We build welding cells and sell them from a catalogue to small fabrication shops that weld steel trays and frames in batches.
They need a seven-axis arc welding robot, working over a one-axis headstock and tailstock positioner.

1. Volume is 150 cells a year, at a middle price: cost matters, but so do years of service.
2. Reach is 2,008 mm from the base axis to the wrist centre. The tool face carries 4 kg, torch included, with its centre up to 100 mm beyond the face.
3. The wire returns to a taught point within ±0.1 mm.
4. Base, shoulder and elbow turn at 170 degrees a second or more, and the wrist axes at 360.
5. The arm also carries 100 N of wire-feeding gear.
6. The positioner takes fixtures 1,250 mm long and 1,800 N of work, centred within 150 mm of its axis. It turns the work over in 2 s.
7. Two trays, each 290 x 104 x 88 mm, are loaded by hand at 650 to 900 mm above the floor.
8. Welding is at 350 A, half duty, with 1.2 mm wire. The current must not return through gears or bearings.
9. A torch that strikes the work must stop the robot. An emergency stop is needed at each end of the positioner.
10. Our controller has eight 200 V servo channels for 6,850 W of motors in all, and its cables end in size 16B plugs.
11. The cell works indoors among spatter and dust. No cable may hang loose near the fixture.
12. Total mass stays under 800 kg, on a concrete floor.
13. We are machine builders. Tooling must pay for itself at this volume, and our furnace ages only wrought alloys.

**Design reasoning**

## What the seams ask of the arm

With the tool axis upright, the contact tip is 660 mm below the wrist centre and 130 mm to its side. The positioner axis stands 1,146 mm from the base axis. It is set 1.2 degrees out of square, so the far end of the fixture is 1,407 mm away, and the wrist centre is about 1,500 mm above the floor.

The shoulder is 185 mm in front of the base axis and 925 mm high. The wrist must therefore lie √(1,222² + 575²) = 1,351 mm from it. The links give 760 + √(220² + 1,040²) = 1,823 mm, and with the 185 mm offset the reach is 2,008 mm. That is with the wrist straight above the seam. The remaining 472 mm is for the tip's sideways offset and for tilted torches.

## Choices that set the layout

| Choice | Taken | Set aside |
|---|---|---|
| Height | 400 mm pedestal | On the floor the same seam needs 1,563 of the 1,823 mm |
| Seventh axis (J7) | A turn within the lower arm; the elbow swings aside | A floor track would move about 400 kg and take up floor |
| J1 and J7 | Hollow reducer, motor beside it | A motor in line shuts the 46 mm way for the harness |
| J2 and J3 | Motor in line with the reducer | A hollow drive adds a gear pair, though the harness can loop outside |
| J5 | Belt from a motor 383 mm away | A motor in line blocks the hollow shaft that J6's wires use |
| Welding return | Brushes on a copper ring | A lead to the table winds up among spatter |

## Torque at each axis

Held loads use estimated link masses. At full stretch, J2 holds about 164 kg at 0.6 m and 4 kg at 2.14 m, which makes 1,050 N m.

| Axis | Motor, ratio | Motor speed at rated joint speed | Load held, N m | Rated / peak, N m |
|---|---|---|---|---|
| J1 | 1,200 W, 147 | 4,780 rpm at 195°/s | none, upright axis | 670 / 1,880 |
| J2 | 2,000 W, 141 | 4,700 at 200 | 1,050 | 1,070 / 2,690 |
| J7 | 750 W, 163 | 4,340 at 160 | 220 | 310 / 1,100 |
| J3 | 1,200 W, 121 | 4,030 at 200 | 220 | 412 / 1,020 |
| J4 | 200 W, 60 | 4,200 at 420 | 19 | 32 / 64 |
| J5 | 150 W, 80 | 5,600 at 420 | 19 | 28 / 73 |
| J6 | 150 W, 50 | 5,000 at 600 | 3 | 20 / 50 |
| Table | 1,200 W, 121 | 2,720 at 135 | 300 | 393 / 1,020 |

J2 has almost no continuous margin at full stretch, so the arm mustn't be parked there under power. Each motor has a brake for that. The links must be weighed before release, and lightened if they ask more than 1,070 N m.

J1's reducer also carries the arm. J2's peak and the offset weight tilt it with about 3,000 N m, or an estimated 3,250 with inertia, and it is allowed 3,920. The most loaded of its twelve M12 screws then sees 4 × 3,250 / (12 × 0.146) = 7.4 kN.

## Play at the wire

J4's gear pair needs 0.12 mm of backlash for runout and heat. On a 90 mm pitch radius, that moves a wire 660 mm away by 0.88 mm. The pinions of J4 and J6 are therefore split, and springs press their halves on opposite flanks.

At J4, six springs of 78 N at 27 mm give 12.6 N m, or 30 N m at the joint. That is more than the 19 N m that wrist and tool ask. The gearhead's own 1 arcmin leaves 0.08 mm at the wire.

## Getting the current in and out

350 A at half duty heats like 247 A. Twelve 6 mm² leads carry 3.4 A/mm², and the torch cable's 54 mm² carries 4.6.

The current returns through the tray, a copper pad, the fixture, the faceplate and the ring. Two 32 mm brushes take 22 A/cm² at 350 A. A 3 mm phenolic disc and bolt sleeves separate the faceplate from the reducer, and urethane bushes insulate the tail.

## When the torch hits something

Three pins on the neck's collet sit in three vees under a 590 N spring. The collet tilts at about 7 N m, which is 22 N at the tip. It then lifts a ring that opens the stop circuit.

## Positioner

The table uses J3's motor and reducer, so the shop stocks one drive for both. The work's centre lies close to the axis: the table top is at 752 mm, and the middle of a tray at 796 against 795.

With 1,800 N at mid-span, the 101.6 x 50.8 x 4.8 mm beam sees about 30 MPa and sags 0.9 mm, without counting the table plate.

## Materials and processes

| Pieces | Material | Process, and what it asks |
|---|---|---|
| Base, headstock | cast iron | Sand cast; they stand still, so their weight loads no motor |
| Lower arm | ductile iron | Sand cast; its weight lies near J2 |
| Turret, twist arm, elbow, forearm, wrist | A356 | Sand cast; T6 is bought in. Iron would weigh 2.7 times as much |
| Hoods, boxes | A356 | Sand cast, machined at the joint |
| Pedestal, frame, fixture | S235 | Laser-cut plate, bent for the pedestal, and sawn tube, welded; contact faces milled afterwards |
| Flat covers | DC01, 5052 | Laser cut |
| J1 and J7 gears, J4 and J6 keyed pinions | 16MnCr5 | Hobbed, hardened, ground |
| J4 gear, tool flange, sprung halves | 42CrMo4 | Hobbed from tempered bar |
| Torch insulators | phenolic | Turned |
| Torch conductors | brass, copper | Turned; the neck is bent inside its steel jacket |
| J6 motor hood, torch guide | PA12 | Powder printed; no tool to pay for |

Patterns for sand should pay at 150 a year, and dies should not; neither sum is done yet. The forearm's 7 mm wall follows from pouring: its stress at rest is under 2 MPa.

Servos, reducers, bearings, feeder, brushes, sockets and torch wear parts are bought.

## Cables

One harness passes through J1 and J7 and loops outside J2 and J3. The torch cable runs along the forearm's axis and arches over the wrist in a cover. J4 and J6 together twist it 360 degrees, and it is laid up to bear 376.

## Assembly and service

1. Weld and anchor the pedestal.
2. Build the J1 reducer into the turret, join it to the base, and bolt both down.
3. Add the J2 drive, the lower arm with J7 and the twist arm, then the elbow and forearm.
4. Add the wrist, torch and feeder; draw in the harness and close the covers.
5. Weld the frame, shim both stocks into line, and hang the fixture.
6. Pin each axis at zero and master its encoder.

Brushes come out through the rear cover with the fixture in place. J6's wires are a separate plugged link.

## Check against the brief

| Need | Verdict |
|---|---|
| Reach | Met: 2,008 mm |
| 4 kg at the tool | To be tested: J2 holds 1,050 of 1,070 N m; torch to be weighed and its centre found, as it reaches 440 mm out |
| ±0.1 mm | To be tested: J4's and J6's gearheads alone leave 0.08 and 0.06 mm; the other axes' play must be added |
| Joint speeds | To be tested: the listed speeds pass, but J5's motor must turn at 4,800 rpm for the 360°/s asked, and J2 at full stretch needs 3.1 kW at 170°/s from a 2 kW motor; its torque curve must be checked |
| 100 N of feeding gear | To be tested: the bracket sees only about 24 MPa with all of it at the far end, but J2 has just 20 N m in hand at full stretch, and only if the 164 kg includes this gear, which isn't shown |
| Fixture length | Met: 1,420 mm for 1,250 |
| 1,800 N, 150 mm off axis | Torque met: 270 N m, or about 300 with the fixture's own weight, of 393; the tilting load on the reducer is to be tested |
| Turnover in 2 s | To be tested: 1.3 s plus ramps |
| Trays, loading height | Met: two places at 752 mm, within 650 to 900 |
| 350 A | To be tested for heating; the return path is insulated from the gears |
| Crash stop | To be tested: the neck gives 3 degrees, about 17 mm at the tip, but only 3 mm when pushed straight back, and the arm's stopping distance must be compared with both |
| Emergency stops | Met: one on each stock |
| Controller | Met: eight motors, 6,850 W, 16B sockets |
| No loose cables near the fixture | Open: none hangs beside the fixture, but the start boxes' leads behind the stocks and the work lead at the headstock's side hang free and need clips, not yet in the model |
| Spatter and dust | To be tested: the gear rooms are sealed, but the flat covers have no gaskets and need them |
| Under 800 kg | To be weighed: 721 kg estimated; the anchors' pull-out from the concrete is still to be calculated |
| Middle price | Not costed |
| Years of service | Not shown: lives of reducers, bearings, belt and fixture welds have to be worked out |

These weak spots stay open:
- The torch cable has only 16 degrees of twist in hand and is a wear part. J6 has no hard stop to guard it, and needs one or a proven limit in the controller.
- The J1 stop bar bends in a full-speed overrun and is then replaced; the buyer must be asked to stock a spare.
- The turret's thick shoulder ring may hold small shrinkage pores, so the first castings should be X-rayed there.

design.py (build123d, millimetres) builds the pieces and their assembly, and ends with product, the parts list, where each made piece names the folder of its shop programs. Its other words: bodies: what moves as one, the first standing still; joins: how the copies of a body hold; joints: a tree, each at 0 in the pose drawn; stops: copies that meet at the end of a range; couples: gears, screws, belts and cables; springs: their two ends; cables: drawn only; order: each copy with the way it comes from, and how far; show: about six seconds of the product at work; stands: false if it is held, hung or bolted down; mounted: what a wall, door or bench holds; yearly: how many are made in a year; spec: the ratings, loads, sizes and flows of such a product; drives: what moves each axis; tools: tool points with their payload; harnesses: wires and cables with their ends, holds and runs, cut to length. Part 1 of 6:

FILE: design.py
"""Seven-axis arc welding robot of 2,008 mm reach on a pedestal, with a headstock and tailstock positioner.

Each link is drawn in its own frame: x forward, y to the robot's left, z up, with the lower arm upright and the forearm level.
"""
import math
from collections import defaultdict, namedtuple
from contextlib import contextmanager

from build123d import *


# ---------------------------------------------------------------- skeleton
PEDESTAL_H = 400
J2_X, J2_Z = 185, 525
LOWER_ARM = 760
ELBOW_RISE = 220
FOREARM = 1040
WRIST = 220
J1_POSE, J2_POSE, J3_POSE, J5_POSE = 4, 50, 21.5, -8  # J2 leans back; J3 counts from level; J5 from square to the forearm
POSITIONER_X, POSITIONER_SKEW, SPINDLE_Z = -1146, 1.2, 795

FLOOR = Location()
BASE = Pos(0, 0, PEDESTAL_H) * Rot(0, 0, 180)
TURRET = BASE * Rot(0, 0, J1_POSE)
LOWER = TURRET * Pos(J2_X, 0, J2_Z) * Rot(0, -J2_POSE, 0)
TWIST = LOWER
ELBOW = TWIST * Pos(0, 0, LOWER_ARM) * Rot(0, J2_POSE - J3_POSE, 0)
FORE = ELBOW * Pos(0, 0, ELBOW_RISE)
SWING = FORE * Pos(FOREARM, 0, 0) * Rot(0, -J5_POSE, 0)
TOOL = SWING * Pos(0, 0, -WRIST)
BED = Pos(POSITIONER_X, 0, 0) * Rot(0, 0, POSITIONER_SKEW)

# ---------------------------------------------------------------- shop sizes
STOCK = 3  # machining allowance on castings
COVER_WALL = 4
LEAD_IN = 0.6
PLAY = 0.04  # a pilot is this much under its H7 seat
LOOSE, TIGHT = 0.12, 0.02  # play of a wide pilot in a milled seat, and interference of a bearing ring
SHEET, PLATE_3, PLATE_5, PLATE_6, PLATE_8, PLATE_10, PLATE_13, PLATE_16, PLATE_19 = 1.9, 3.04, 4.76, 6.35, 7.94, 9.53, 12.7, 15.88, 19.05
PITCH = {3: 0.5, 4: 0.7, 5: 0.8, 6: 1, 8: 1.25, 10: 1.5, 12: 1.75, 16: 2}
CLEARANCE = {3: 3.4, 4: 4.5, 5: 5.5, 6: 6.6, 8: 9, 10: 11, 12: 13.5, 16: 18}
HEAD = {3: 5.5, 4: 7, 5: 8.5, 6: 10, 8: 13, 10: 16, 12: 18, 16: 24}  # ISO 4762
HEX_KEY = {3: 2.5, 4: 3, 5: 4, 6: 5, 8: 6, 10: 8, 12: 10, 16: 14}
KEY = {8: (3, 1.4), 10: (3, 1.4), 14: (5, 2.3), 22: (6, 2.8)}  # DIN 6885: shaft, then key width and depth in the hub
DRILL_POINT = 140

# ---------------------------------------------------------------- bought drive units
Servo = namedtuple("Servo", "name watts square flange pilot pcd screw shaft shaft_l stator_l brake_l cap length grams")
SERVO_2000 = Servo("Servo 2000 W", 2000, 130, 12, 110, 145, 8, 22, 45, 122, 162, 106, 210, 12000)
SERVO_1200 = Servo("Servo 1200 W", 1200, 130, 12, 110, 145, 8, 22, 45, 76, 116, 112, 137, 7700)
SERVO_750 = Servo("Servo 750 W", 750, 80, 8, 70, 90, 6, 14, 40, 88, 122, 72, 146, 3500)
SERVO_150 = Servo("Servo 150 W", 150, 40, 5, 30, 46, 4, 8, 26, 52, 74, 38, 92, 750)
# J4 and J6 have geared servos: the short motor shaft is the gearhead's first sun, so the gearhead has neither adapter nor coupling.
SERVO_200 = Servo("Servo 200 W", 200, 60, 6, 50, 70, 5, 14, 14, 62, 92, 54, 115, 1400)
J6_SERVO = SERVO_150._replace(name="J6 servo", shaft_l=12)

# seat: the face of the case flange; depth lies on the motor's side of it, flange, body and face on the output side
Reducer = namedtuple("Reducer", "name ratio od spigot depth flange body face carrier pcd screws screw out_pcd out_screws out_screw shaft bore grams")
J1_REDUCER = Reducer("hollow cycloidal reducer size 120C, 36.75 to 1, 1176 N m, tilting moment 3920 N m", 36.75, 250, 199, 16, 22, 42, 50, 176, 230, 8, 10, 146, 12, 12, 72, 62, 19500)
J2_REDUCER = Reducer("cycloidal reducer size 110E, 141 to 1, 1078 N m", 141, 244, 190, 34, 22, 39, 47, 168, 224, 12, 10, 126, 12, 12, 36, 0, 17400)
J7_REDUCER = Reducer("hollow cycloidal reducer size 50C, 32.54 to 1, 490 N m", 32.54, 222, 176, 16, 20, 39, 47, 154, 206, 8, 8, 126, 6, 10, 72, 62, 14600)
J3_REDUCER = Reducer("cycloidal reducer size 40E, 121 to 1, 412 N m", 121, 190, 150, 28, 18, 35, 42, 132, 175, 8, 8, 98, 12, 10, 36, 0, 9300)
J5_REDUCER = Reducer("strain wave reducer, high-torque hollow unit 20, 50 to 1, 33 N m", 50, 90, 68, 16, 8, 15, 20, 58, 80, 8, 4, 44, 6, 4, 24, 20, 900)
PILOT_DEPTH = 4  # of a carrier in the link that it is bolted to

Gearhead = namedtuple("Gearhead", "name ratio d length pilot pcd screw shaft shaft_l keyed_l end_screw grams")
J4_GEARHEAD = Gearhead("two-stage precision planetary gearbox of a geared servo, size 60, 25 to 1, 40 N m, backlash 1 arcmin, radial load 900 N", 25, 60, 60, 40, 52, 5, 14, 35, 14, 6, 1100)
J6_GEARHEAD = Gearhead("two-stage precision planetary gearbox of a geared servo, size 40, 25 to 1, 18 N m, backlash 3 arcmin, radial load 200 N", 25, 40, 52, 26, 34, 4, 10, 25, 21, 4, 370)

Roller = namedtuple("Roller", "bore od width pitch inner_pcd outer_pcd screws screw grams inner")
J4_BEARING = Roller(80, 165, 22, 124, 97, 148, 10, 5, 2600, "counterbored")
J6_BEARING = Roller(35, 95, 15, 66, 45, 83, 8, 4, 620, "tapped")

Gear = namedtuple("Gear", "module teeth width backlash", defaults=(0.06,))
J1_GEAR, J1_PINION = Gear(1.5, 112, 14), Gear(1.5, 28, 16)
J7_GEAR, J7_PINION = Gear(1.5, 100, 14), Gear(1.5, 20, 16)
# The wrist's pairs run on fixed centres, bored in one set-up, with 0.12 and 0.1 of backlash for runout and heat; a sprung half on each pinion takes it up.
J4_GEAR, J4_PINION = Gear(1.5, 120, 16), Gear(1.5, 50, 12)
J6_GEAR, J6_PINION = Gear(1, 100, 12, 0.05), Gear(1, 50, 8, 0.05)

Spring = namedtuple("Spring", "od wire coils free fitted")


def centres(gear, pinion):
    return gear.module * (gear.teeth + pinion.teeth) / 2


def tip(gear):
    return gear.module * (gear.teeth + 2) / 2


# ---------------------------------------------------------------- planes and patterns
def top(x=0, y=0, z=0):
    return Plane((x, y, z), (1, 0, 0), (0, 0, 1))


def under(x=0, y=0, z=0):
    return Plane((x, y, z), (1, 0, 0), (0, 0, -1))


def right(x=0, y=0, z=0):
    return Plane((x, y, z), (1, 0, 0), (0, -1, 0))


def left(x=0, y=0, z=0):
    return Plane((x, y, z), (-1, 0, 0), (0, 1, 0))


def front(x=0, y=0, z=0):
    return Plane((x, y, z), (0, 1, 0), (1, 0, 0))


def back(x=0, y=0, z=0):
    return Plane((x, y, z), (0, -1, 0), (-1, 0, 0))


def reverse(plane):
    return Plane(plane.origin, plane.x_dir, -plane.z_dir)


def polar(radius, angle):
    return radius * math.cos(math.radians(angle)), radius * math.sin(math.radians(angle))


def radial(plane, radius, angle, height):
    """The plane that looks outward from the normal of another."""
    return Plane(plane.from_local_coords((*polar(radius, angle), height)), plane.z_dir, plane.from_local_coords((*polar(1, angle), 0)) - plane.origin)


def ring(pcd, count, start=0):
    return [polar(pcd / 2, start + 360 * k / count) for k in range(count)]


def grid(wide, high):
    return [(-wide / 2, -high / 2), (wide / 2, -high / 2), (wide / 2, high / 2), (-wide / 2, high / 2)]


def rect(u0, u1, v0, v1, radius=0):
    return [(u0, v0, radius), (u1, v0, radius), (u1, v1, radius), (u0, v1, radius)]


def swung(corners, angle):
    """The same outline, turned about the origin."""
    return [(*tuple(Vector(u, v).rotate(Axis.Z, angle))[:2], *radius) for u, v, *radius in corners]


def inset(corners, by):
    """The same anticlockwise outline, moved inward."""
    moved = []
    for before, (u, v, radius), after in zip(corners[-1:] + corners, corners, corners[1:] + corners):
        a, b = Vector(u - before[0], v - before[1]).normalized(), Vector(after[0] - u, after[1] - v).normalized()
        shift = Vector(-a.Y - b.Y, a.X + b.X) * (by / (1 + a.dot(b)))
        moved.append((u + shift.X, v + shift.Y, radius - math.copysign(by, a.cross(b).Z)))
    return moved


MIDDLE = [(0, 0)]

# ---------------------------------------------------------------- features
# "z": sketches are (x, y); "y": sketches are (x, z); "x": sketches are (y, z). A corner is (u, v) or (u, v, radius).
ADD, CUT = Mode.ADD, Mode.SUBTRACT
ALONG = {"x": (1, 0, 0), "y": (0, 1, 0), "z": (0, 0, 1)}


def across(axis, at):
    return {"x": front(x=at), "y": right(y=at), "z": top(z=at)}[axis]


def outline(corners, plane=Plane.XY):
    with BuildSketch(plane, mode=Mode.PRIVATE) as sketch:
        with BuildLine():
            Polyline(*[corner[:2] for corner in corners], close=True)
        make_face()
        for u, v, *radius in corners:
            if any(radius):
                fillet(sketch.vertices().sort_by_distance((u, v, 0))[0], radius[0])
    return sketch.sketch


def broken(solid, axis, edge):
    """Rounds the rims of an extrusion: one radius for both ends, or (low end, high end)."""
    for end, radius in zip((0, -1), edge if isinstance(edge, tuple) else (edge, edge)):
        if radius:
            solid = solid.fillet(radius, solid.faces().sort_by(Axis((0, 0, 0), ALONG[axis]))[end].edges())
    return solid


def creases(part):
    """The edges at which two faces meet at an angle."""
    normals = defaultdict(list)
    for face in part.faces():
        for edge in face.edges():
            normals[edge].append(face.normal_at(edge @ 0.5))
    return [edge for edge, sides in normals.items() if sides[0].dot(sides[-1]) < 0.99]


def slab(axis, corners, start, end, edge=0, mode=ADD):
    solid = extrude(outline(corners, across(axis, start)), amount=end - start, dir=ALONG[axis], mode=Mode.PRIVATE).solid()
    add(broken(solid, axis, edge), mode=mode)


def drums(axis, places, d, start, end, edge=0, mode=ADD):
    with BuildSketch(across(axis, start), mode=Mode.PRIVATE) as sketch:
        with Locations(*places):
            Circle(d / 2)
    solids = extrude(sketch.sketch, amount=end - start, dir=ALONG[axis], mode=Mode.PRIVATE).solids()
    add([broken(solid, axis, edge) for solid in solids], mode=mode)


def turned(profile, plane=Plane.XY, mode=ADD):
    """A revolve of (radius, height) corners about the normal of the plane."""
    section = outline(profile, Plane(plane.origin, plane.x_dir, -plane.y_dir))
    revolve(section, axis=Axis(plane.origin, plane.z_dir), mode=mode)


def lofted(axis, rows, mode=ADD, ruled=False):
    """A loft through rounded sections; a row is (place on the axis, u0, u1, v0, v1, corner radius)."""
    loft([outline(rect(*row[1:]), across(axis, row[0])) for row in rows], ruled=ruled, mode=mode)


def teeth(gear, start):
    """Cuts involute teeth, 20 degrees, into a blank that is turned to the tip circle."""
    pitch_r = gear.module * gear.teeth / 2
    base_r, root_r, out_r = pitch_r * math.cos(math.radians(20)), pitch_r - 1.25 * gear.module, tip(gear) + 0.25

    def half_gap(r):
        pressure = math.acos(min(base_r / r, 1))
        involute = math.tan(pressure) - pressure - (math.tan(math.radians(20)) - math.radians(20))
        return 90 / gear.teeth + math.degrees(involute + gear.backlash / (2 * pitch_r))

    low_r = max(base_r, root_r)
    with BuildSketch(mode=Mode.PRIVATE) as gap:
        with BuildLine():
            for side in (1, -1):
                ThreePointArc(*[polar(r, side * half_gap(r)) for r in (low_r, pitch_r, out_r)])
                if low_r > root_r:
                    Line(polar(root_r, side * half_gap(low_r)), polar(low_r, side * half_gap(low_r)))
            for r in (root_r, out_r):
                Line(polar(r, half_gap(r)), polar(r, -half_gap(r)))
        make_face()
    cutter = extrude(gap.sketch, amount=gear.width, dir=(0, 0, 1), mode=Mode.PRIVATE)
    with Locations((0, 0, start)):
        with PolarLocations(0, gear.teeth, start_angle=180 / gear.teeth):
            add(cutter, mode=CUT)


# Machined features. "at" is the finished face, its normal toward the tool; each piece lists its own, and the programs read these lists.
Cut = namedtuple("Cut", "kind note at points d depth cored through pitch", defaults=(0, False, 0))


def faced(note, at, d, cored=0):
    """A round face: the stock above it is taken off, from the cored diameter out to d."""
    return Cut("face", note, at, MIDDLE, d, STOCK, cored)


def flat(note, at, u0, u1, v0, v1):
    """An open face: the stock above this rectangle is taken off."""
    return Cut("flat", note, at, rect(u0, u1, v0, v1), 0, STOCK)


def lowered(note, at, boss, d, height):
    """A face round a boss: this height is taken off, from the boss's diameter out to d."""
    return Cut("step", note, at, MIDDLE, d, height, boss)


def pocket(note, at, half):
    """A square face between walls, with the cutter's radius in its corners."""
    return Cut("pocket", note, at, rect(-half, half, -half, half, 25), 0, STOCK)


def bored(note, at, d, depth, cored):
    """An H7 seat with a lead-in; its floor is cleaned in to the cored diameter."""
    return Cut("bore", note, at, MIDDLE, d, depth, cored)


def sunk(note, at, points, d, height=STOCK):
    """Spot faces or counterbores, from this height down to the face."""
    return Cut("sink", note, at, points, d, height)


def drilled(note, at, points, d, depth):
    return Cut("drill", note, at, points, d, depth, through=True)


def reamed(note, at, points, d, depth, through=False):
    return Cut("ream", note, at, points, d, depth, through=through)


def zero_hole(at, depth, d=6, through=False):
    """One of the two holes that line up across a joint at its zero, where a gauge pin masters the axis"""
    return reamed("zero pin", at, MIDDLE, d, depth, through)


def coned(note, at, wall):
    """A 90 degree seat for a cone-point screw, on a pilot hole through the wall."""
    return Cut("cone", note, at, MIDDLE, CONE_PILOT, wall, through=True)


def slotted(note, at, ends, wide, depth):
    return Cut("slot", note, at, ends, wide, depth)


def notched(note, at, ends, depth):
    """A straight 90 degree vee."""
    return Cut("vee", note, at, ends, 2 * depth, depth)


def tapped(note, at, points, d, depth, through=False, pitch=None):
    return Cut("tap", note, at, points, d, depth, through=through, pitch=pitch or PITCH[d])


def pilot_hole(cut):
    """Diameter and full depth of the drill that goes before a tap or reamer."""
    if cut.kind == "ream":
        return cut.d - 0.1, cut.depth + 0.6
    return round(cut.d - cut.pitch + 0.01, 1), cut.depth + (0 if cut.through else 3 * cut.pitch)


def cut_profile(cut):
    r = cut.d / 2
    if cut.kind in ("face", "sink"):
        return [(0, 0), (r, 0), (r, cut.depth + 0.5), (0, cut.depth + 0.5)]
    if cut.kind == "step":
        return rect(cut.cored / 2, r, 0, cut.depth + 0.5)
    if cut.kind == "bore":
        return [(0, -cut.depth), (r, -cut.depth), (r, -LEAD_IN), (r + LEAD_IN, 0), (0, 0)]
    if cut.kind == "cone":
        return [(0, -cut.depth - 1), (r, -cut.depth - 1), (r, r - CONE_SEAT / 2), (CONE_SEAT / 2, 0), (0, 0)]
    if cut.through:
        return [(0, -cut.depth - 1), (r, -cut.depth - 1), (r, 0), (0, 0)]
    drill, deep = pilot_hole(cut)
    point = drill / 2 / math.tan(math.radians(DRILL_POINT / 2))
    shoulder = [(r, -deep)] if cut.kind == "ream" else [(drill / 2, -deep), (drill / 2, -cut.depth), (r, -cut.depth)]
    return [(0, -deep - point), *shoulder, (r, 0), (0, 0)]


def groove(cut):
    start, way = Vector(cut.points[0]), Vector(cut.points[1]) - Vector(cut.points[0])
    along = cut.at.location * Location(start, math.degrees(math.atan2(way.Y, way.X)))
    if cut.kind == "vee":
        return along * extrude(outline([(0, -cut.depth), (cut.depth, 0), (-cut.depth, 0)], front()), amount=way.length, dir=(1, 0, 0), mode=Mode.PRIVATE).solid()
    with BuildSketch(top(way.length / 2), mode=Mode.PRIVATE) as slot:
        SlotCenterToCenter(way.length, cut.d)
    return along * extrude(slot.sketch, amount=-cut.depth, mode=Mode.PRIVATE).solid()


def machine(cuts):
    """Takes the listed features off the part: faces first, then seats, then holes."""
    for kinds in (("flat", "pocket"), ("face", "step"), ("bore",), ("sink", "slot", "vee"), ("drill", "cone", "ream", "tap")):
        tools = []
        for cut in (c for c in cuts if c.kind in kinds):
            if cut.kind in ("flat", "pocket"):
                tools += extrude(outline(cut.points, cut.at), amount=cut.depth + 0.5, dir=cut.at.z_dir, mode=Mode.PRIVATE).solids()
            elif cut.kind in ("slot", "vee"):
                tools.append(groove(cut))
            else:
                tool = revolve(outline(cut_profile(cut), Plane.XZ), axis=Axis.Z, mode=Mode.PRIVATE).solid()
                tools += [tool.moved(cut.at.location * Pos(*point)) for point in cut.points]
        if tools:
            add(tools, mode=CUT)


class Screws(namedtuple("Screws", "note at points d grip into", defaults=(0,))):
    """A set of cap screws, class 12.9, set with threadlocker.

    "at" is the tapped face; they clamp the thickness "grip" onto it. "into" is the thickness of a plate that they must reach through.
    """

    @property
    def length(self):
        engaged = self.into - 0.5 if self.into else 1.35 * self.d
        return next(n for n in (6, 8, 10, 12, 16, 20, 25, 30, 35, 40, 45, 50, 55, 60, 65, 70, 80) if n >= self.grip + engaged)

    @property
    def thread(self):
        return math.ceil(self.length - self.grip + 1.5 * PITCH[self.d])

    def taps(self, through=0):
        return tapped(self.note, self.at, self.points, self.d, through or self.thread, bool(through))

    def holes(self):
        return drilled(self.note, self.at.offset(self.grip), self.points, CLEARANCE[self.d], self.grip)

    def seats(self, height=STOCK):
        return sunk(self.note, self.at.offset(self.grip), self.points, math.ceil(HEAD[self.d] * 1.12), height)

    def in_cover(self, height=STOCK):
        """Seats and holes in a cover that is drawn on z = 0."""
        own = self._replace(at=top())
        return [own.seats(height), own.holes()]


def case_screws(seat, unit):
    return Screws("reducer case", seat, ring(unit.pcd, unit.screws, 180 / unit.screws), unit.screw, unit.flange)


def carrier_holes(unit):
    return ring(unit.out_pcd, unit.out_screws, 180 / unit.out_screws)


def carrier_screws(seat, unit, grip):
    return Screws("reducer carrier", seat.offset(unit.face), carrier_holes(unit), unit.out_screw, grip)


def motor_screws(face, servo):
    return Screws("motor flange", face, ring(servo.pcd, 4, 45), servo.screw, servo.flange)


def case_seat(seat, unit, d, cored):
    return [faced("reducer seat", seat, d, unit.spigot - 2 * STOCK), bored("reducer spigot", seat, unit.spigot, unit.depth + 1, cored), case_screws(seat, unit).taps()]


def carrier_seat(seat, unit, d, cored):
    face = reverse(seat.offset(unit.face))
    rim = face.offset(PILOT_DEPTH)
    return [faced("carrier rim", rim, d, cored), bored("carrier pilot", rim, unit.carrier, PILOT_DEPTH, cored)]


def dowel_seat(seat, unit):
    return reamed("carrier dowel", reverse(seat.offset(unit.face)), [(unit.out_pcd / 2, 0)], DOWEL_D, DOWEL_L / 2)


def seal_seat(seat, unit):
    roof = seat.offset(-unit.depth - GEAR_ROOM)
    return [faced("seal rim", roof, SEAL_OD + 20, 66), bored("seal seat", roof, SEAL_OD, SEAL_W, 66)]


def motor_pilot(face, servo, cored):
    recess = Cut("face", "O-ring recess", face.offset(-THIN_RING_SEAT), MIDDLE, servo.pilot + 2.8 * THIN_RING, THIN_RING_SEAT, cored)
    return [recess, bored("motor pilot", face, servo.pilot, servo.flange / 2 + 1, cored), motor_screws(face, servo).taps()]


def motor_seat(face, servo, d, cored):
    return [faced("motor seat", face, d, cored), *motor_pilot(face, servo, cored)]


def end_cap_seat(seat, unit, cored):
    return bored("end cap seat", reverse(seat.offset(unit.face)), END_CAP_D, END_CAP_W + 1, cored)


def grease_ports(face, points):
    """Filler and vent of a gear room."""
    return Screws("grease ports", face, points, 8, 0)


DOWEL_D, DOWEL_L, TOOL_DOWEL_D, TOOL_DOWEL_L = 8, 16, 4, 12
DIAMOND_PRESS, DIAMOND_PLAY, DIAMOND_LAND, DIAMOND_W = 0.02, 0.01, 0.2, 0.7  # a diamond pin's shank is p6 and its head g6; lands and width are shares of the diameter
STOP_PIN_D, STOP_PIN_L = 10, 40
WASHER_OD, WASHER_T = 20, 2  # ISO 7089 M10
BUSH_D, BUSH_TUBE, BUSH_L, BUSH_GAP = 25, 16, 19, 3  # a urethane bush on a steel tube for M12; the tube stands out by the gap at each end
PAD_D, PAD_H = 32, 18  # urethane stop pads
CONE_PILOT, CONE_SEAT, CONE_FLAT, CONE_SCREW_L = 2, 4.4, 1.25, 6  # for ISO 4027 M5
THIN_RING, THIN_RING_SEAT = 1.5, 1.15  # cord and seat depth of the O-rings on the motor pilots
END_CAP_D, END_CAP_W = 52, 7  # closes the middle of a carrier; carrier faces and gear covers are bedded in liquid gasket
MOTOR_PORTS = [(0, -75), (0, 75)]  # beside a 130 mm motor
SEAL_OD, SEAL_W, GEAR_ROOM = 80, 8, 26  # over the centre gears of J1 and J7


class Clip(namedtuple("Clip", "at turn d")):
    """A P-clip for a bundle of diameter d. "at" is its screw's face; unturned, the bundle runs along v, on the -u side."""

    @property
    def screws(self):
        return Screws("cable clip", self.at, MIDDLE, 6 if self.d > 12 else 4, 3)

    @property
    def offset(self):
        return self.d / 2 + self.screws.d + 2.5

    @property
    def place(self):
        return self.at.location * Rot(0, 0, self.turn)

    def cuts(self):
        return [sunk("cable clip", self.at, MIDDLE, 4 * self.screws.d), self.screws.taps()]


def machined(blank, cuts):
    with BuildPart() as piece:
        add(blank)
        machine(cuts)
    return piece.part


def flat_piece(corners, thickness, holes=(), windows=()):
    """A piece cut from sheet: its outline, round holes as (places, diameter), and windows."""
    with BuildPart() as piece:
        slab("z", corners, 0, thickness)
        for window in windows:
            slab("z", window, 0, thickness, mode=CUT)
        for places, d in holes:
            drums("z", places, d, 0, thickness, mode=CUT)
    return piece.part


def cover(corners, screws, holes=(), windows=()):
    return flat_piece(corners, screws.grip, [(screws.points, CLEARANCE[screws.d]), *holes], windows)


# ---------------------------------------------------------------- base and connector box
BASE_SQUARE, BASE_PLATE, BASE_DRUM, BASE_TOP, BASE_WALL = 376, 28, 372, 168, 14
BASE_BOLTS = Screws("base bolts", top(), grid(300, 300), 16, BASE_PLATE - 1, PLATE_19)
J1_SEAT_Z = 172
J1_SEAT = under(z=J1_SEAT_Z)
BASE_DECK = J1_SEAT_Z - J1_REDUCER.face
J1_CARRIER_SCREWS = carrier_screws(J1_SEAT, J1_REDUCER, 20)
SLEEVE_D, SLEEVE_BORE, SLEEVE_SEAT, SLEEVE_FOOT, SLEEVE_L = 60, 52, 58, -15, 104
BOX_FRONT, BOX_BACK, BOX_HALF, BOX_FLOOR, BOX_TOP, BOX_WALL, HOOD_TOP = -200, -322, 110, 12, 136, 7, 195
BOX_SCREWS = Screws("connector box", back(BOX_FRONT, 0, 78), grid(148, 56), 6, 9)
BASE_CLIP = Clip(back(-115, 35, 84), 90, 28)  # its screw looks out through the connector box
J1_LUG = rect(170, 211, -45, -5, 3)  # the turret's stop bar meets one side of it at each limit
J1_LUG_Z, J1_ZERO = 148, (197, -25)
DATUM_PADS, DATUM_RISE = (-82, 82), 3
DECK_DRAINS = drilled("deck drains", top(z=BASE_DECK), ring(270, 4), 6.6, 16)
BASE_CUTS = [
    flat("mounting face", under(), *[side * (BASE_SQUARE / 2 + DATUM_RISE) for side in (-1, 1, -1, 1)]), zero_hole(top(*J1_ZERO, BASE_TOP), BASE_TOP - J1_LUG_Z, through=True),
    faced("deck underside", under(z=BASE_DECK - 20), 180, 52), J1_CARRIER_SCREWS.holes(), *BASE_CLIP.cuts(),
    *carrier_seat(J1_SEAT, J1_REDUCER, 200, 52), bored("sleeve seat", top(z=BASE_DECK), SLEEVE_SEAT, 21, 52), dowel_seat(J1_SEAT, J1_REDUCER),
    sunk("base bolts", top(z=BASE_BOLTS.grip), BASE_BOLTS.points, 34), BASE_BOLTS.holes(),
    flat("connector box face", BOX_SCREWS.at, -BOX_HALF, BOX_HALF, -68, 62), BOX_SCREWS.taps()]


def base_casting():
    half = BASE_SQUARE / 2
    with BuildPart() as base:
        slab("z", rect(-half, half, -half, half, 38), -STOCK, BASE_PLATE, edge=(0, 4))
        drums("z", MIDDLE, BASE_DRUM, 10, BASE_TOP, edge=(0, 4))
        slab("x", rect(-BOX_HALF + 2, BOX_HALF - 2, BOX_FLOOR, BOX_TOP, 10), BOX_FRONT - STOCK, -120)
        slab("z", J1_LUG, J1_LUG_Z, BASE_TOP)
        for turn in (0, 90, 270):
            for at in DATUM_PADS:
                slab("z", swung(rect(half - 10, half + DATUM_RISE, at - 20, at + 20, 2), turn), -STOCK, BASE_PLATE)
        room = BASE_DRUM / 2 - BASE_WALL
        turned([(0, -5), (room, -5), (room, BASE_DECK - 16, 10), (94, BASE_DECK - 16), (87, BASE_DECK - 20 - STOCK), (26, BASE_DECK - 20 - STOCK),
                (26, BASE_DECK + PILOT_DEPTH + STOCK), (96, BASE_DECK + PILOT_DEPTH + STOCK), (102, BASE_DECK), (room, BASE_DECK, 10), (room, 175), (0, 175)], mode=CUT)
        slab("z", [(160, -80), (176, -40), (176, 30), (154, 5, 20), (148, -55, 20)], BASE_DECK - 4, BASE_TOP)  # backs the stop lug
        slab("x", rect(-62, 62, 32, 100, 14), BOX_FRONT - 10, -140, mode=CUT)  # cable way
        x, y, z = BASE_CLIP.at.origin
        slab("x", rect(y - 13, y + 13, z - 13, BASE_DECK - 4, 8), x + 1, x + 18)
        drums("x", [(y, z)], 20, x - STOCK, x + 2)
    return base.part


def make_base():
    return machined(base_casting(), [DECK_DRAINS, *BASE_CUTS])


PLATE_SCREWS = Screws("connector plate", back(BOX_BACK, 0, 74), grid(200, 104), 4, PLATE_5)
HOOD_X, HOOD_LONG = -272, 96
HOOD_SCREWS = Screws("battery hood", top(HOOD_X, 0, BOX_TOP), [(0, -98), (0, 98)], 5, 33)
BOARD_T = 1.6
BOARD_SCREWS = Screws("encoder board", top(-266, 44, 26), grid(52, 72), 3, BOARD_T)
BATTERY_SCREWS = Screws("battery holder", top(-266, -66, 26), [(-33, 0), (33, 0)], 3, 2)
LUG_T = 1.2
EARTH_SCREW = Screws("earth lug", top(-280, -22, 30), MIDDLE, 5, LUG_T)
EARTH_BOLT = Screws("earth bolt", left(-275, BOX_HALF, 34), MIDDLE, 8, 0)  # for the works' earth strap
BOX_CUTS = [
    sunk("earth lug", EARTH_SCREW.at, MIDDLE, 16), EARTH_SCREW.taps(), EARTH_BOLT.taps(through=BOX_WALL),
    flat("base face", front(BOX_FRONT, 0, 74), -BOX_HALF, BOX_HALF, -62, 66),
    drilled("base screws", front(BOX_FRONT, 0, 78), BOX_SCREWS.points, CLEARANCE[6], BOX_SCREWS.grip + 1), BOX_SCREWS.seats(),
    flat("plate face", PLATE_SCREWS.at, -BOX_HALF, BOX_HALF, -62, 66), PLATE_SCREWS.taps(),
    flat("hood face", HOOD_SCREWS.at, -54, 76, -BOX_HALF, BOX_HALF), HOOD_SCREWS.taps(through=12),
    *[cut for screws in (BOARD_SCREWS, BATTERY_SCREWS) for cut in (sunk(screws.note, screws.at, screws.points, 12), screws.taps())]]


def connector_box_casting():
    with BuildPart() as box:
        slab("x", [(-BOX_HALF, BOX_FLOOR, 10), (BOX_HALF, BOX_FLOOR, 10), (BOX_HALF, BOX_TOP + STOCK), (-BOX_HALF, BOX_TOP + STOCK)], BOX_BACK - STOCK, BOX_FRONT + STOCK)
        slab("x", rect(BOX_WALL - BOX_HALF, BOX_HALF - BOX_WALL, BOX_FLOOR + BOX_WALL, BOX_TOP - 12, 6), BOX_BACK + 14, BOX_FRONT - 10, edge=3, mode=CUT)
        slab("x", rect(-92, 92, 29, 119, 8), BOX_BACK - 5, BOX_BACK + 20, mode=CUT)
        slab("x", rect(-62, 62, 32, 100, 14), BOX_FRONT - 15, BOX_FRONT + 5, mode=CUT)
        slab("z", rect(HOOD_X - 35, HOOD_X + 45, -88, 88, 5), BOX_TOP - 20, BOX_TOP + 5, mode=CUT)
        for screws in (BOARD_SCREWS, BATTERY_SCREWS):
            x, y, z = screws.at.origin
            drums("z", [(x + u, y + v) for u, v in screws.points], 8, BOX_FLOOR + 3, z + STOCK)
        drums("z", [tuple(EARTH_SCREW.at.origin)[:2]], 12, BOX_FLOOR + 3, EARTH_SCREW.at.origin.Z + STOCK)
    return box.part


def make_connector_box():
    return machined(connector_box_casting(), BOX_CUTS)


HOOD_CUTS = [flat("joint face", under(), -HOOD_LONG / 2, HOOD_LONG / 2, -BOX_HALF, BOX_HALF), *HOOD_SCREWS.in_cover(HOOD_TOP - BOX_TOP - HOOD_SCREWS.grip),
             *[drilled("drain of the screw's well", side, MIDDLE, 4, 8) for side in (left(0, BOX_HALF, 36), right(0, -BOX_HALF, 36))]]


def battery_hood_casting():
    shape, high = rect(-HOOD_LONG / 2, HOOD_LONG / 2, -BOX_HALF, BOX_HALF, 8), HOOD_TOP - BOX_TOP
    with BuildPart() as hood:
        slab("z", shape, -STOCK, high, edge=(0, 3))
        slab("z", inset(shape, COVER_WALL), -STOCK, high - COVER_WALL, edge=(0, 3), mode=CUT)
        drums("z", HOOD_SCREWS.points, 19, -STOCK, high - 2)
    return hood.part


def make_battery_hood():
    return machined(battery_hood_casting(), HOOD_CUTS)


# ---------------------------------------------------------------- turret
DISC_D, DISC_TOP, TURRET_HALF, TURRET_TOP, TURRET_WALL = 430, 202, 110, 376, 13
SHOULDER_D, J2_MOTOR_Y, J2_SEAT_Y = 260, -10, -100
J1_MOTOR = top(-centres(J1_GEAR, J1_PINION), 0, 234)
J2_SEAT, J2_MOTOR = right(J2_X, J2_SEAT_Y, J2_Z), left(J2_X, J2_MOTOR_Y, J2_Z)
TURRET_ROWS = [(195, -186, 186, -TURRET_HALF, TURRET_HALF, 45), (300, -186, 222, -TURRET_HALF, TURRET_HALF, 45),
               (420, -186, 268, -TURRET_HALF, TURRET_HALF, 45), (J2_Z, -186, 312, -TURRET_HALF, TURRET_HALF, 45)]
SHOULDER_HAUNCH = [(-102, 340), (-66, 400), (-102, 400)]  # carries the right wall past the relief round the J2 reducer and into the shoulder ring
SIDE_BOX = [(-95, 204, 15), (165, 204, 15), (165, 290, 20), (105, 350, 20), (-95, 350, 30)]
SIDE_BOX_Y = -245
TURRET_ROOF, SIDE_BOX_ROOF = 394, 336  # of the rooms under the shoulder and in the side box
SLING_PAD = front(238, -30, 300)
TURRET_LID_SCREWS = Screws("top cover", top(-78, 0, TURRET_TOP + 2), [(x, y) for x in (-80, 6, 92) for y in (-92, 92)], 5, SHEET)
TURRET_LID = rect(-107, 120, -100, 100, 36)
SIDE_COVER_SCREWS = Screws("side cover", right(0, SIDE_BOX_Y, 0), [(-86, 216), (35, 211), (156, 216), (157, 283), (35, 343), (-83, 335)], 5, SHEET)
TURRET_CLIP = Clip(top(18, -48, 294), 0, 28)
SHOULDER_CLIP = Clip(right(100, -200, 262), -55, 24)
J2_PAD = Screws("stop pad", front(202, -165, 258), MIDDLE, 8, 0)  # meets the arm's lug just past the forward limit
J2_REAR_PAD = Screws("stop pad", top(-55, -175, 447), MIDDLE, 8, 0)  # meets the arm's back just past the rear limit
# The J1 stop is a bar of tempered steel that hangs from a socket behind the turret, 75 above the base's lug. It bears the drive's peak (9 kN) unharmed.
# In an overrun at full speed and reach it bends at 28 kN, takes up the 970 J of arm and rotor in 35 mm (10 degrees), and is then renewed
J1_STOP, STOP_BAR_D, STOP_BAR_L = polar(203, 172.8), 23.812, 170
STOP_SOCKET_TOP, STOP_SOCKET_L, STOP_SOCKET_BACK, STOP_BEND_ROOM = 313, 70, 28, 46
STOP_BAR = top(*J1_STOP, STOP_SOCKET_TOP)
STOP_BAR_SCREW = Screws("stop bar", back(-STOP_BAR_D / 2, 0, -15), MIDDLE, 6, STOP_SOCKET_BACK - STOP_BAR_D / 2)
STOP_SOCKET_SCREW = STOP_BAR_SCREW._replace(at=Plane(STOP_BAR.location * STOP_BAR_SCREW.at.location))
J2_LUG_Y, J2_ZERO = -84, (-10, 136)
J1_GREASE = Screws("grease plug", top(-138, 122, 335), MIDDLE, 10, 0)  # its hole is blind; J1 is greased under the top cover
J1_PORTS = grease_ports(top(z=226), [(10, 66), (-16, -72)])
J2_PORTS = grease_ports(left(J2_X, -15, J2_Z), [(8, 106), (-106, 4)])
TURRET_CUTS = [
    *case_seat(J1_SEAT, J1_REDUCER, 276, 180), *case_seat(J2_SEAT, J2_REDUCER, SHOULDER_D + 4, 160),
    *motor_seat(J2_MOTOR, SERVO_2000, 184, 90),
    pocket("motor seat", J1_MOTOR, 64), *motor_pilot(J1_MOTOR, SERVO_1200, 100), J1_PORTS.taps(through=15), J2_PORTS.taps(through=12),
    *seal_seat(J1_SEAT, J1_REDUCER),
    flat("top cover face", TURRET_LID_SCREWS.at, -108, 121, -101, 101), TURRET_LID_SCREWS.taps(), *TURRET_CLIP.cuts(),
    flat("side cover face", SIDE_COVER_SCREWS.at, -96, 166, 203, 351), SIDE_COVER_SCREWS.taps(), *SHOULDER_CLIP.cuts(),
    drilled("stop bar", STOP_BAR, MIDDLE, 24, STOP_SOCKET_L), STOP_SOCKET_SCREW.holes(),
    zero_hole(under(*J1_ZERO, J1_SEAT_Z + 1), 10), zero_hole(right(J2_X + J2_ZERO[0], J2_LUG_Y, J2_Z + J2_ZERO[1]), 12),
    J2_PAD.taps(), J2_REAR_PAD.taps(), sunk("grease plug", J1_GREASE.at, MIDDLE, 20), J1_GREASE.taps(),
    tapped("sling pad", SLING_PAD, [(-22, 0), (22, 0)], 8, 12), tapped("bracket pad", left(-35, 116, 338), [(0, -21), (0, 21)], 8, 10),
    tapped("cable boss", left(200, 122, 398), MIDDLE, 8, 10)]


def turret_casting():
    wall, shoulder = TURRET_WALL, [(J2_X, J2_Z)]
    with BuildPart(mode=Mode.PRIVATE) as room:
        lofted("z", [(z, x0 + 8, x1 - wall, y0 + wall, y1 - wall, 30) for z, x0, x1, y0, y1, r in TURRET_ROWS])
        slab("y", [(-200, DISC_TOP), (330, DISC_TOP), (330, TURRET_ROOF), (108, TURRET_ROOF), (90, TURRET_TOP - wall, 20), (-200, TURRET_TOP - wall)], -120, 120, mode=Mode.INTERSECT)
        drums("z", MIDDLE, 206, 190, 226, mode=CUT)
        slab("x", SHOULDER_HAUNCH, 70, 330, mode=CUT)
    with BuildPart(mode=Mode.PRIVATE) as dome:
        turned([(0, 195), (190, 195), (186, 278, 28), (0, 278)])
        turned([(0, 226), (103, 226), (103, DISC_TOP), (176, DISC_TOP, 6), (173, 265, 15), (0, 265)], mode=CUT)
        slab("z", rect(-220, 220, TURRET_HALF - 20, 220), 190, 300, mode=Mode.INTERSECT)
    with BuildPart() as turret:
        lofted("z", TURRET_ROWS)
        slab("y", [(-200, TURRET_TOP), (84, TURRET_TOP, 24), (90, J2_Z + 5), (-200, J2_Z + 5)], -120, 120, mode=CUT)  # the flat back
        slab("x", [(-13, J2_Z + 30), (-13, 404, 112), (130, 404), (130, J2_Z + 30)], 0, 330, mode=CUT)  # the scoop under the J2 motor
        drums("y", shoulder, 184, J2_MOTOR_Y + STOCK, 120, mode=CUT)
        drums("y", shoulder, SHOULDER_D + 14, -130, J2_SEAT_Y + 4, mode=CUT)
        drums("y", shoulder, SHOULDER_D, J2_SEAT_Y - STOCK, -15, edge=(0, 10))
        drums("y", shoulder, 178, -30, J2_MOTOR_Y + STOCK)
        slab("z", rect(J2_X - 20, J2_X + 20, J2_LUG_Y, -56, 4), J2_Z + 115, J2_Z + 148, edge=(0, 3))  # lug of the J2 zero pin
        turned([(0, J1_SEAT_Z - STOCK), (134, J1_SEAT_Z - STOCK), (138, J1_SEAT_Z + 10), (190, J1_SEAT_Z + 10), (194, J1_SEAT_Z + 1), (DISC_D / 2, J1_SEAT_Z + 1, 4), (DISC_D / 2, DISC_TOP, 8), (0, DISC_TOP)])
        add(dome.part)
        slab("y", SIDE_BOX, SIDE_BOX_Y - STOCK, -90)
        slab("z", [(u - 78, v, r) for u, v, r in TURRET_LID], TURRET_TOP - 8, TURRET_TOP + 2 + STOCK)
        drums("x", [tuple(J2_PAD.at.origin)[1:]], 46, 160, J2_PAD.at.origin.X)
        drums("z", [tuple(J2_REAR_PAD.at.origin)[:2]], 38, 340, J2_REAR_PAD.at.origin.Z, edge=(0, 3))
        x, y = J1_STOP
        slab("z", [(-180, -62), (-180, 76), (-192, 76, 8), (x - STOP_SOCKET_BACK, y + 18, 16), (x - STOP_SOCKET_BACK, y - 18, 16), (-192, -62, 8)], STOP_SOCKET_TOP - STOP_SOCKET_L, STOP_SOCKET_TOP)
        slab("z", rect(-230, -187, y - STOP_BEND_ROOM, y + STOP_BEND_ROOM, 8), J1_SEAT_Z - 5, DISC_TOP + 5, mode=CUT)
        drums("z", [(-138, 118)], 38, 268, J1_GREASE.at.origin.Z + 1, edge=(0, 3))
        slab("x", rect(-66, 6, 284, 316, 5), 205, SLING_PAD.origin.X, edge=(0, 3))
        slab("y", rect(-62, 4, 290, 372, 6), 100, 116, edge=(0, 3))
        slab("y", rect(188, 212, 386, 410, 5), 100, 122, edge=(0, 3))
        # rooms
        add(room.part, mode=CUT)
        slab("y", rect(-80, 80, 236, 260, 10), 90, 125, mode=CUT)
        slab("y", [(-81, 218, 14), (151, 218, 14), (151, 284, 10), (99, SIDE_BOX_ROOF, 10), (-81, SIDE_BOX_ROOF, 22)], SIDE_BOX_Y - 10, -TURRET_HALF - 2, mode=CUT)
        slab("y", rect(-70, 60, 262, 332, 20), -125, -90, mode=CUT)
        slab("x", rect(-234, -196, 286, 360, 12), 88, 175, mode=CUT)
        slab("x", rect(-234, -196, 250, 320, 12), 140, 175, mode=CUT)
        slab("z", rect(-168, -42, -63, 63, 24), 200, J1_MOTOR.origin.Z + STOCK)
        drums("z", [tuple(TURRET_CLIP.at.origin)[:2]], 20, 220, TURRET_CLIP.at.origin.Z + STOCK)
        drums("y", [tuple(SHOULDER_CLIP.at.origin)[::2]], 20, SHOULDER_CLIP.at.origin.Y - STOCK, -105)
        turned([(0, 160), (96.5, 160), (96.5, 186), (90, 186), (90, 211, 3), (33, 211), (33, 240), (0, 240)], mode=CUT)
        drums("z", [tuple(J1_MOTOR.origin)[:2]], 56, 184, 240, mode=CUT)
        drums("z", [tuple(J1_MOTOR.origin)[:2]], 100, 203, 240, edge=(5, 0), mode=CUT)
        turned([(0, 10), (92, 10), (92, -32), (80, -32), (80, -43), (118, -43, 6), (118, -73, 6), (45, -73), (45, -95), (0, -95)], J2_SEAT, CUT)
        drums("y", [(J2_X + u, J2_Z + v) for u, v in ring(SERVO_2000.pcd, 4, 45)], 22, -36, -20)
        slab("z", [(-177.5, -85, 24), (32, -85, 10), (32, 85, 10), (-177.5, 85, 24)], TURRET_TOP - 20, TURRET_TOP + 10, mode=CUT)
    return turret.part


def make_turret():
    return machined(turret_casting(), TURRET_CUTS)


def make_j1_stop_bar():
    return turned_piece(rect(0, STOP_BAR_D / 2, -STOP_BAR_L, 0), [STOP_BAR_SCREW.taps()])


TURRET_LID_NOTCH = rect(81, 140, 31, 69, 12)  # for the J2 motor's leads


def make_turret_top_cover():
    return cover(TURRET_LID, TURRET_LID_SCREWS, windows=[TURRET_LID_NOTCH])


def make_turret_side_cover():
    return cover(SIDE_BOX, SIDE_COVER_SCREWS)


# ---------------------------------------------------------------- lower arm, from J2 to J7
J7_SEAT_Z, J7_RIM_Z, J7_RING_D, J7_RING_X = 335, 332, 286, -14
J7_SEAT = under(z=J7_SEAT_Z)
ARM_SEAT = right(y=J2_SEAT_Y)  # the J2 seat, in the lower arm's frame
ARM_INNER, ARM_OUTER, ARM_HUB_D = J2_SEAT_Y - J2_REDUCER.face + PILOT_DEPTH, -186, 196
ARM_DECK = J7_SEAT_Z - J7_REDUCER.face
J2_CARRIER_SCREWS = carrier_screws(ARM_SEAT, J2_REDUCER, 22)
J7_CARRIER_SCREWS = carrier_screws(J7_SEAT, J7_REDUCER, 21)
BELLY_Z = 178
BELLY_SCREWS = Screws("belly cover", under(-25, 0, BELLY_Z), [(-52, 0), (0, -83), (52, 0), (0, 83)], 5, SHEET)
BELLY_COVER = rect(-59, 59, -90, 90, 48)
ARM_CLIP = Clip(right(46, -200, 130), 3, 24)
ARM_POCKET_Y = -159

ARM_EARTH_SCREW = Screws("earth lug", right(-50, ARM_POCKET_Y - 1, 170), MIDDLE, 5, LUG_T)
ARM_HOOD_SCREWS = Screws("harness hood", right(y=ARM_OUTER), [(-86, 152), (85, 152), (60, 282), (-80, 282)], 5, 5)
CHIN = Plane((74, 0, 222), (0, 1, 0), (1, 0, -0.75))  # the slanted front of the J7 housing
CHIN_PAD = CHIN.offset(2)
CHIN_HOLES = [(u + 38, v - 12) for u, v in grid(60, 58)]
# The two front screws of the J7 carrier are seated and driven through holes in the chin, which flush plugs close
KEY_HOLES, KEY_HOLE_D, KEY_HOLE_TOP = [at for at in J7_CARRIER_SCREWS.points if at[0] > 20], 18, 222
J7_STOP_ANGLE, J7_STOP_AT = 232, 91  # where the bush stands, and how far J7 turns each way until a dog meets it
J7_STOP = Screws("stop bush", top(*polar(158, J7_STOP_ANGLE), J7_RIM_Z), MIDDLE, 12, BUSH_L)
J7_ZERO = (-78, 117)
ARM_PLUG = Screws("spare air port", left(-20, 126, 226), MIDDLE, 10, 0)
LOWER_ARM_CUTS = [
    *carrier_seat(ARM_SEAT, J2_REDUCER, 204, 40), end_cap_seat(ARM_SEAT, J2_REDUCER, 40), dowel_seat(ARM_SEAT, J2_REDUCER),
    J2_CARRIER_SCREWS.seats(18), J2_CARRIER_SCREWS.holes(), *ARM_CLIP.cuts(), ARM_HOOD_SCREWS.taps(), sunk("earth lug", ARM_EARTH_SCREW.at, MIDDLE, 18), ARM_EARTH_SCREW.taps(),
    zero_hole(right(J2_ZERO[0], ARM_OUTER, J2_ZERO[1]), ARM_INNER - 2 - ARM_OUTER, through=True),
    faced("ring rim", top(J7_RING_X, 0, J7_RIM_Z), J7_RING_D + 4, 190), zero_hole(top(*J7_ZERO, J7_RIM_Z), 10), sunk("stop bush", J7_STOP.at, MIDDLE, 40), J7_STOP.taps(),
    *carrier_seat(J7_SEAT, J7_REDUCER, 180, 52), dowel_seat(J7_SEAT, J7_REDUCER), bored("sleeve seat", top(z=ARM_DECK), SLEEVE_SEAT, 17, 52),
    drilled("reducer carrier", top(z=ARM_DECK), J7_CARRIER_SCREWS.points, CLEARANCE[10], J7_CARRIER_SCREWS.grip + STOCK),
    sunk("reducer carrier", J7_CARRIER_SCREWS.at.offset(J7_CARRIER_SCREWS.grip), J7_CARRIER_SCREWS.points, KEY_HOLE_D, ARM_DECK - J7_CARRIER_SCREWS.grip - BELLY_Z),
    tapped("bracket holes", CHIN_PAD, CHIN_HOLES, 10, 14, through=True), BELLY_SCREWS.taps()]
ARM_SIDE_CUTS = [ARM_PLUG.taps(), tapped("bracket hole", left(22, 126, 204), MIDDLE, 10, 15), tapped("corner hole", Plane((68, 114, 262), z_dir=(1, 1, 0)).offset(1), MIDDLE, 10, 12)]


def lower_arm_casting():
    with BuildPart() as arm:
        slab("y", [(-94, 10), (94, 10), (108, 275), (40, 318, 30), (-70, 318, 30), (-114, 270, 30)], ARM_OUTER, ARM_INNER - 2, edge=7)
        slab("x", [(-200, -10), (-168, -10), (-168, 12), (-200, 130)], -130, 130, mode=CUT)  # the plate thins toward the hub
        drums("y", MIDDLE, ARM_HUB_D, -172, ARM_INNER + STOCK, edge=(7, 0))
        with BuildPart(mode=Mode.PRIVATE) as housing:
            slab("z", [(-134, -160), (112, -160), (112, 66, 20), (56, 126, 30), (-134, 126, 100)], BELLY_Z - 5, 300)
            slab("y", [(-92, BELLY_Z, 15), (41, BELLY_Z, 10), (104, 262, 10), (104, 296), (-128, 296), (-128, 230, 30)], -170, 130, mode=Mode.INTERSECT)
            fillet([edge for edge in creases(housing.part) if edge.center().Y > 0 and edge.center().Z < 295], 7)
        add(housing.part)
        turned([(0, 268), (112, 268), (J7_RING_D / 2, 286, 6), (J7_RING_D / 2, 316), (J7_RING_D / 2 - 3, 318), (J7_RING_D / 2 - 3, J7_RIM_Z + STOCK), (0, J7_RIM_Z + STOCK)], top(J7_RING_X))
        slab("y", rect(70, 118, 236, 300, 5), ARM_OUTER + 2, -146, edge=3)  # stop lug
        extrude(outline(rect(-8, 82, -48, 30, 5), CHIN_PAD), amount=6, dir=-CHIN.z_dir)
        extrude(outline(rect(-40, 68, 32, 46, 5), CHIN.offset(5)), amount=9, dir=-CHIN.z_dir)  # brow
        slab("y", rect(-78, -44, BELLY_Z - 3, 204, 5), 96, 127, edge=(0, 3))  # corner block
        drums("z", [tuple(J7_STOP.at.origin)[:2]], 36, 290, J7_RIM_Z + STOCK)
        # rooms
        deck = ARM_DECK + PILOT_DEPTH + STOCK
        turned([(0, 260), (26, 260), (26, deck), (86, deck), (92, ARM_DECK), (116, ARM_DECK, 6), (116, 340), (0, 340)], mode=CUT)
        slab("y", [(-84, BELLY_Z + 11, 14), (36, BELLY_Z + 11, 6), (92, 264, 3), (92, ARM_DECK - 16, 3), (-100, ARM_DECK - 16, 8), (-100, 230, 20)], ARM_OUTER - 5, 76, mode=CUT)
        slab("y", rect(-78, 78, 152, 215, 20), ARM_OUTER - 5, ARM_POCKET_Y, edge=(0, 6), mode=CUT)
        drums("y", [tuple(ARM_EARTH_SCREW.at.origin)[::2]], 14, ARM_EARTH_SCREW.at.origin.Y - STOCK, ARM_POCKET_Y + 2)
        drums("z", J7_CARRIER_SCREWS.points, 26, ARM_DECK - J7_CARRIER_SCREWS.grip - STOCK, ARM_DECK - 10)
        for x, y in KEY_HOLES:
            slab("y", [(x - 15, BELLY_Z + 6), (x + 14, KEY_HOLE_TOP), (x - 15, KEY_HOLE_TOP, 3)], y - 14, y + 14)
        drums("y", MIDDLE, 40, ARM_OUTER, -120, mode=CUT)
        drums("y", [tuple(ARM_CLIP.at.origin)[::2]], 20, ARM_CLIP.at.origin.Y - STOCK, -155)
        slab("z", rect(-68, 18, -74, 74, 22), BELLY_Z - 5, BELLY_Z + 20, mode=CUT)
    return arm.part


def make_lower_arm():
    return machined(lower_arm_casting(), LOWER_ARM_CUTS + ARM_SIDE_CUTS)


def make_chin_plug():
    """Its origin lies in the slanted face."""
    with BuildPart() as plug:
        drums("z", MIDDLE, KEY_HOLE_D - 0.2, -15, 24, edge=(0, 1))
        split(bisect_by=Plane((0, 0, 0), z_dir=CHIN.z_dir), keep=Keep.BOTTOM)
    return plug.part


ARM_HOOD = [(-96, 142, 8), (95, 142, 8), (100, 274, 10), (62, 292, 10), (-84, 292, 10), (-106, 272, 10), (-104, 222, 40)]
ARM_HOOD_CUTS = [flat("joint face", under(), -107, 101, -293, -141), *ARM_HOOD_SCREWS.in_cover()]


def harness_hood_casting():
    """Closes the lower arm's outer side; the harness enters its tunnel just past the clip."""
    with BuildPart() as hood:
        slab("z", ARM_HOOD, -STOCK, ARM_HOOD_SCREWS.grip + 2)
        slab("x", [(130, -20), (284, -20), (284, 0), (222, 53, 40), (130, 53)], -22, 52, edge=12)
        slab("x", [(110, -20), (270, -20), (270, 5), (220, 48, 35), (110, 48)], -17, 47, edge=8, mode=CUT)
        slab("z", ARM_HOOD, -STOCK, 60, mode=Mode.INTERSECT)
    return hood.part


def make_harness_hood():
    return machined(harness_hood_casting(), ARM_HOOD_CUTS)


def make_belly_cover():
    return cover(BELLY_COVER, BELLY_SCREWS)


# ---------------------------------------------------------------- twist arm, from J7 to J3
J7_MOTOR = top(-centres(J7_GEAR, J7_PINION), 0, 394)
J3_SEAT_Y, J3_MOTOR_Y = -45, 45
TWIST_SEAT = right(0, J3_SEAT_Y, LOWER_ARM)  # the J3 seat, in the twist arm's frame
TWIST_INNER, TWIST_OUTER, TWIST_BACK, TWIST_DECK = J3_SEAT_Y - J3_REDUCER.face + PILOT_DEPTH, -190, -36, 391
J3_CARRIER_SCREWS = carrier_screws(TWIST_SEAT, J3_REDUCER, 20)
HUB_ROWS = [(380, -100, 96, -100, 102, 92), (440, -96, 90, -110, 100, 76), (495, -84, 84, -120, 102, 44), (545, -70, 76, -120, 98, 30)]
WAIST_Z = 700
CHEEK_ROWS = [(372, -60, 66, -100, -40, 18), (456, -84, 98, TWIST_OUTER - STOCK, -20, 18), (543, -84, 92, TWIST_OUTER - STOCK, -24, 18),
              (585, -84, 88, TWIST_OUTER - STOCK, -70, 18), (640, -82, 80, -164, -86, 16), (WAIST_Z, -79, 77, -134, -86, 14), (LOWER_ARM, -76, 76, -122, -86, 12)]
# The cheek is shallow at its waist under the J3 hub. Its front rim swells into the hollow there, to carry the forearm's sideways moment
CHEEK_HOLLOW = [(-60, 468, 12), (67, 468, 12), (64, WAIST_Z - 45, 40), (34, WAIST_Z, 24), (61, WAIST_Z + 40, 20), (61, LOWER_ARM + 62, 59), (-60, LOWER_ARM + 62, 59)]
TWIST_COVER = rect(-75, 81, 460, 584, 8)
TWIST_COVER_SCREWS = Screws("cheek cover", right(y=TWIST_OUTER), [(-68, 472), (74, 472), (73, 572), (-68, 572)], 5, SHEET)
HUB_COVER = [(TWIST_BACK, 468, 8), (58, 468, 8), (84, 512, 8), (80, 536, 8), (TWIST_BACK, 536, 8)]
HUB_COVER_SCREWS = Screws("hub cover", left(y=108), [(-70, 524), (-52, 480), (24, 478), (24, 526)], 5, SHEET)
J7_HOOD_SCREWS = Screws("motor hood", back(TWIST_BACK, 0, 470), [(-71, -45), (-71, 40)], 5, 6)
TWIST_CLIP = Clip(right(20, -130, 580), 0, 24)
J3_PAD = Screws("stop pad", front(88, -135, 612), MIDDLE, 8, 0)
J7_GREASE = Screws("grease plug", front(98, 0, 420), MIDDLE, 10, 0)
J7_PORTS = grease_ports(right(0, -128, 360), MIDDLE)
J3_ZERO, DOG_FOOT, DOG_TOP = (45, -93), 348, 382
TWIST_ROOF = 532  # of the room over the J7 deck
TWIST_CUTS = [
    *case_seat(J7_SEAT, J7_REDUCER, 290, 160), *seal_seat(J7_SEAT, J7_REDUCER),
    *carrier_seat(TWIST_SEAT, J3_REDUCER, 164, 36), end_cap_seat(TWIST_SEAT, J3_REDUCER, 36), dowel_seat(TWIST_SEAT, J3_REDUCER),
    flat("cheek cover face", TWIST_COVER_SCREWS.at, -86, 100, 448, 596), TWIST_COVER_SCREWS.taps(), *TWIST_CLIP.cuts(),
    J3_CARRIER_SCREWS.seats()._replace(d=WASHER_OD + 1), J3_CARRIER_SCREWS.holes(),
    zero_hole(right(J3_ZERO[0], -108, LOWER_ARM + J3_ZERO[1]), 22, through=True), zero_hole(under(*J7_ZERO, DOG_FOOT), DOG_TOP - DOG_FOOT, through=True),
    pocket("motor seat", J7_MOTOR, 45), *motor_pilot(J7_MOTOR, SERVO_750, 52),
    HUB_COVER_SCREWS.taps(), J7_HOOD_SCREWS.taps(), J3_PAD.taps(), tapped("pointer hole", radial(top(J7_RING_X), 128, 5, 345), MIDDLE, 5, 6),
    tapped("grease plug", J7_GREASE.at, MIDDLE, 10, 20), drilled("grease way", under(74, 0, 374), MIDDLE, 5, 46), J7_PORTS.taps(), drilled("grease vent", J7_PORTS.at, MIDDLE, 5, 48)]


def twist_arm_casting():
    with BuildPart() as arm:
        turned([(0, J7_SEAT_Z - STOCK), (128, J7_SEAT_Z - STOCK), (128, 358, 6), (122, 372, 10), (122, TWIST_DECK, 14), (0, TWIST_DECK)], top(J7_RING_X))
        lofted("z", HUB_ROWS)
        lofted("z", CHEEK_ROWS, ruled=True)
        slab("z", [(-160, -66), (TWIST_BACK, -66, 4), (TWIST_BACK, 130), (-160, 130)], TWIST_DECK, 600, mode=CUT)  # the J7 motor's bay
        drums("y", [(0, LOWER_ARM)], 158, -123, TWIST_INNER + STOCK, edge=(8, 0))
        slab("y", HUB_COVER, 60, HUB_COVER_SCREWS.at.origin.Y)
        slab("z", [(92, 60), (84, 98, 8), (40, 118, 40), (0, 112, 60), (-84, 132, 12), (-108, 108, 8), (-86, 60)], DOG_FOOT, DOG_TOP, edge=3)
        for side, high in ((-1, DOG_TOP - 1), (1, 360)):  # the J7 stop dogs
            dog = [(r, side * (BUSH_D / 2 + behind), corner) for r, behind, corner in ((100, 0, 0), (163, 0, 3), (158, 16, 8), (100, 36, 0))]
            slab("z", swung(dog, J7_STOP_ANGLE + side * J7_STOP_AT), J7_SEAT_Z + 2, high)
        drums("x", [tuple(J3_PAD.at.origin)[1:]], 36, 70, J3_PAD.at.origin.X)
        drums("x", [tuple(J7_GREASE.at.origin)[1:]], 22, 70, J7_GREASE.at.origin.X)
        slab("z", rect(-134, J7_MOTOR.origin.X + 44, -44, 44, 24), 380, J7_MOTOR.origin.Z + STOCK)
        # rooms
        slab("y", CHEEK_HOLLOW, -200, -108, mode=CUT)
        slab("x", [(-80, TWIST_DECK), (-80, 556, 10), (-125, 556), (-172, 500, 10), (-172, 458, 10), (-98, TWIST_DECK, 10)], -56, 60, mode=CUT)
        slab("z", rect(-26, 68, -96, 56, 20), TWIST_DECK, TWIST_ROOF, edge=5, mode=CUT)
        slab("y", rect(-18, 52, 410, 530, 12), 40, 82, edge=(0, 8), mode=CUT)
        slab("y", rect(-14, 42, 484, 522, 10), 60, 115, mode=CUT)
        slab("x", rect(-60, 44, TWIST_DECK + 6, 526, 10), -46, 0, mode=CUT)
        drums("y", [(0, LOWER_ARM)], 36, -130, -70, mode=CUT)
        drums("y", [tuple(TWIST_CLIP.at.origin)[::2]], 20, TWIST_CLIP.at.origin.Y - STOCK, -100)
        turned([(0, 325), (85, 325), (85, 349), (80, 349), (80, 374, 3), (33, 374), (33, 400), (0, 400)], mode=CUT)
        drums("z", [tuple(J7_MOTOR.origin)[:2]], 42, 349, 400, mode=CUT)
        drums("z", [tuple(J7_MOTOR.origin)[:2]], 52, 386, 400, mode=CUT)
    return arm.part


def make_twist_arm():
    return machined(twist_arm_casting(), TWIST_CUTS)


J7_HOOD_CUTS = [flat("joint face", under(), -79, 61, -78, 78), *J7_HOOD_SCREWS.in_cover()]


def j7_hood_casting():
    low, high, deep, wall = TWIST_DECK + 1 - J7_HOOD_SCREWS.at.origin.Z, 76, 110, COVER_WALL
    with BuildPart() as hood:
        slab("y", [(-56, -STOCK), (61, -STOCK), (61, deep, 22), (-56, deep, 22)], low, high)
        slab("y", [(wall - 56, -STOCK), (61 - wall, -STOCK), (61 - wall, deep - wall, 18), (wall - 56, deep - wall, 18)], low, high - wall, mode=CUT)
        slab("z", rect(-79, -54, -58, 54, 6), -STOCK, J7_HOOD_SCREWS.grip + 2)
    return hood.part


def make_j7_motor_hood():
    return machined(j7_hood_casting(), J7_HOOD_CUTS)


def make_cheek_cover():
    return cover(TWIST_COVER, TWIST_COVER_SCREWS)
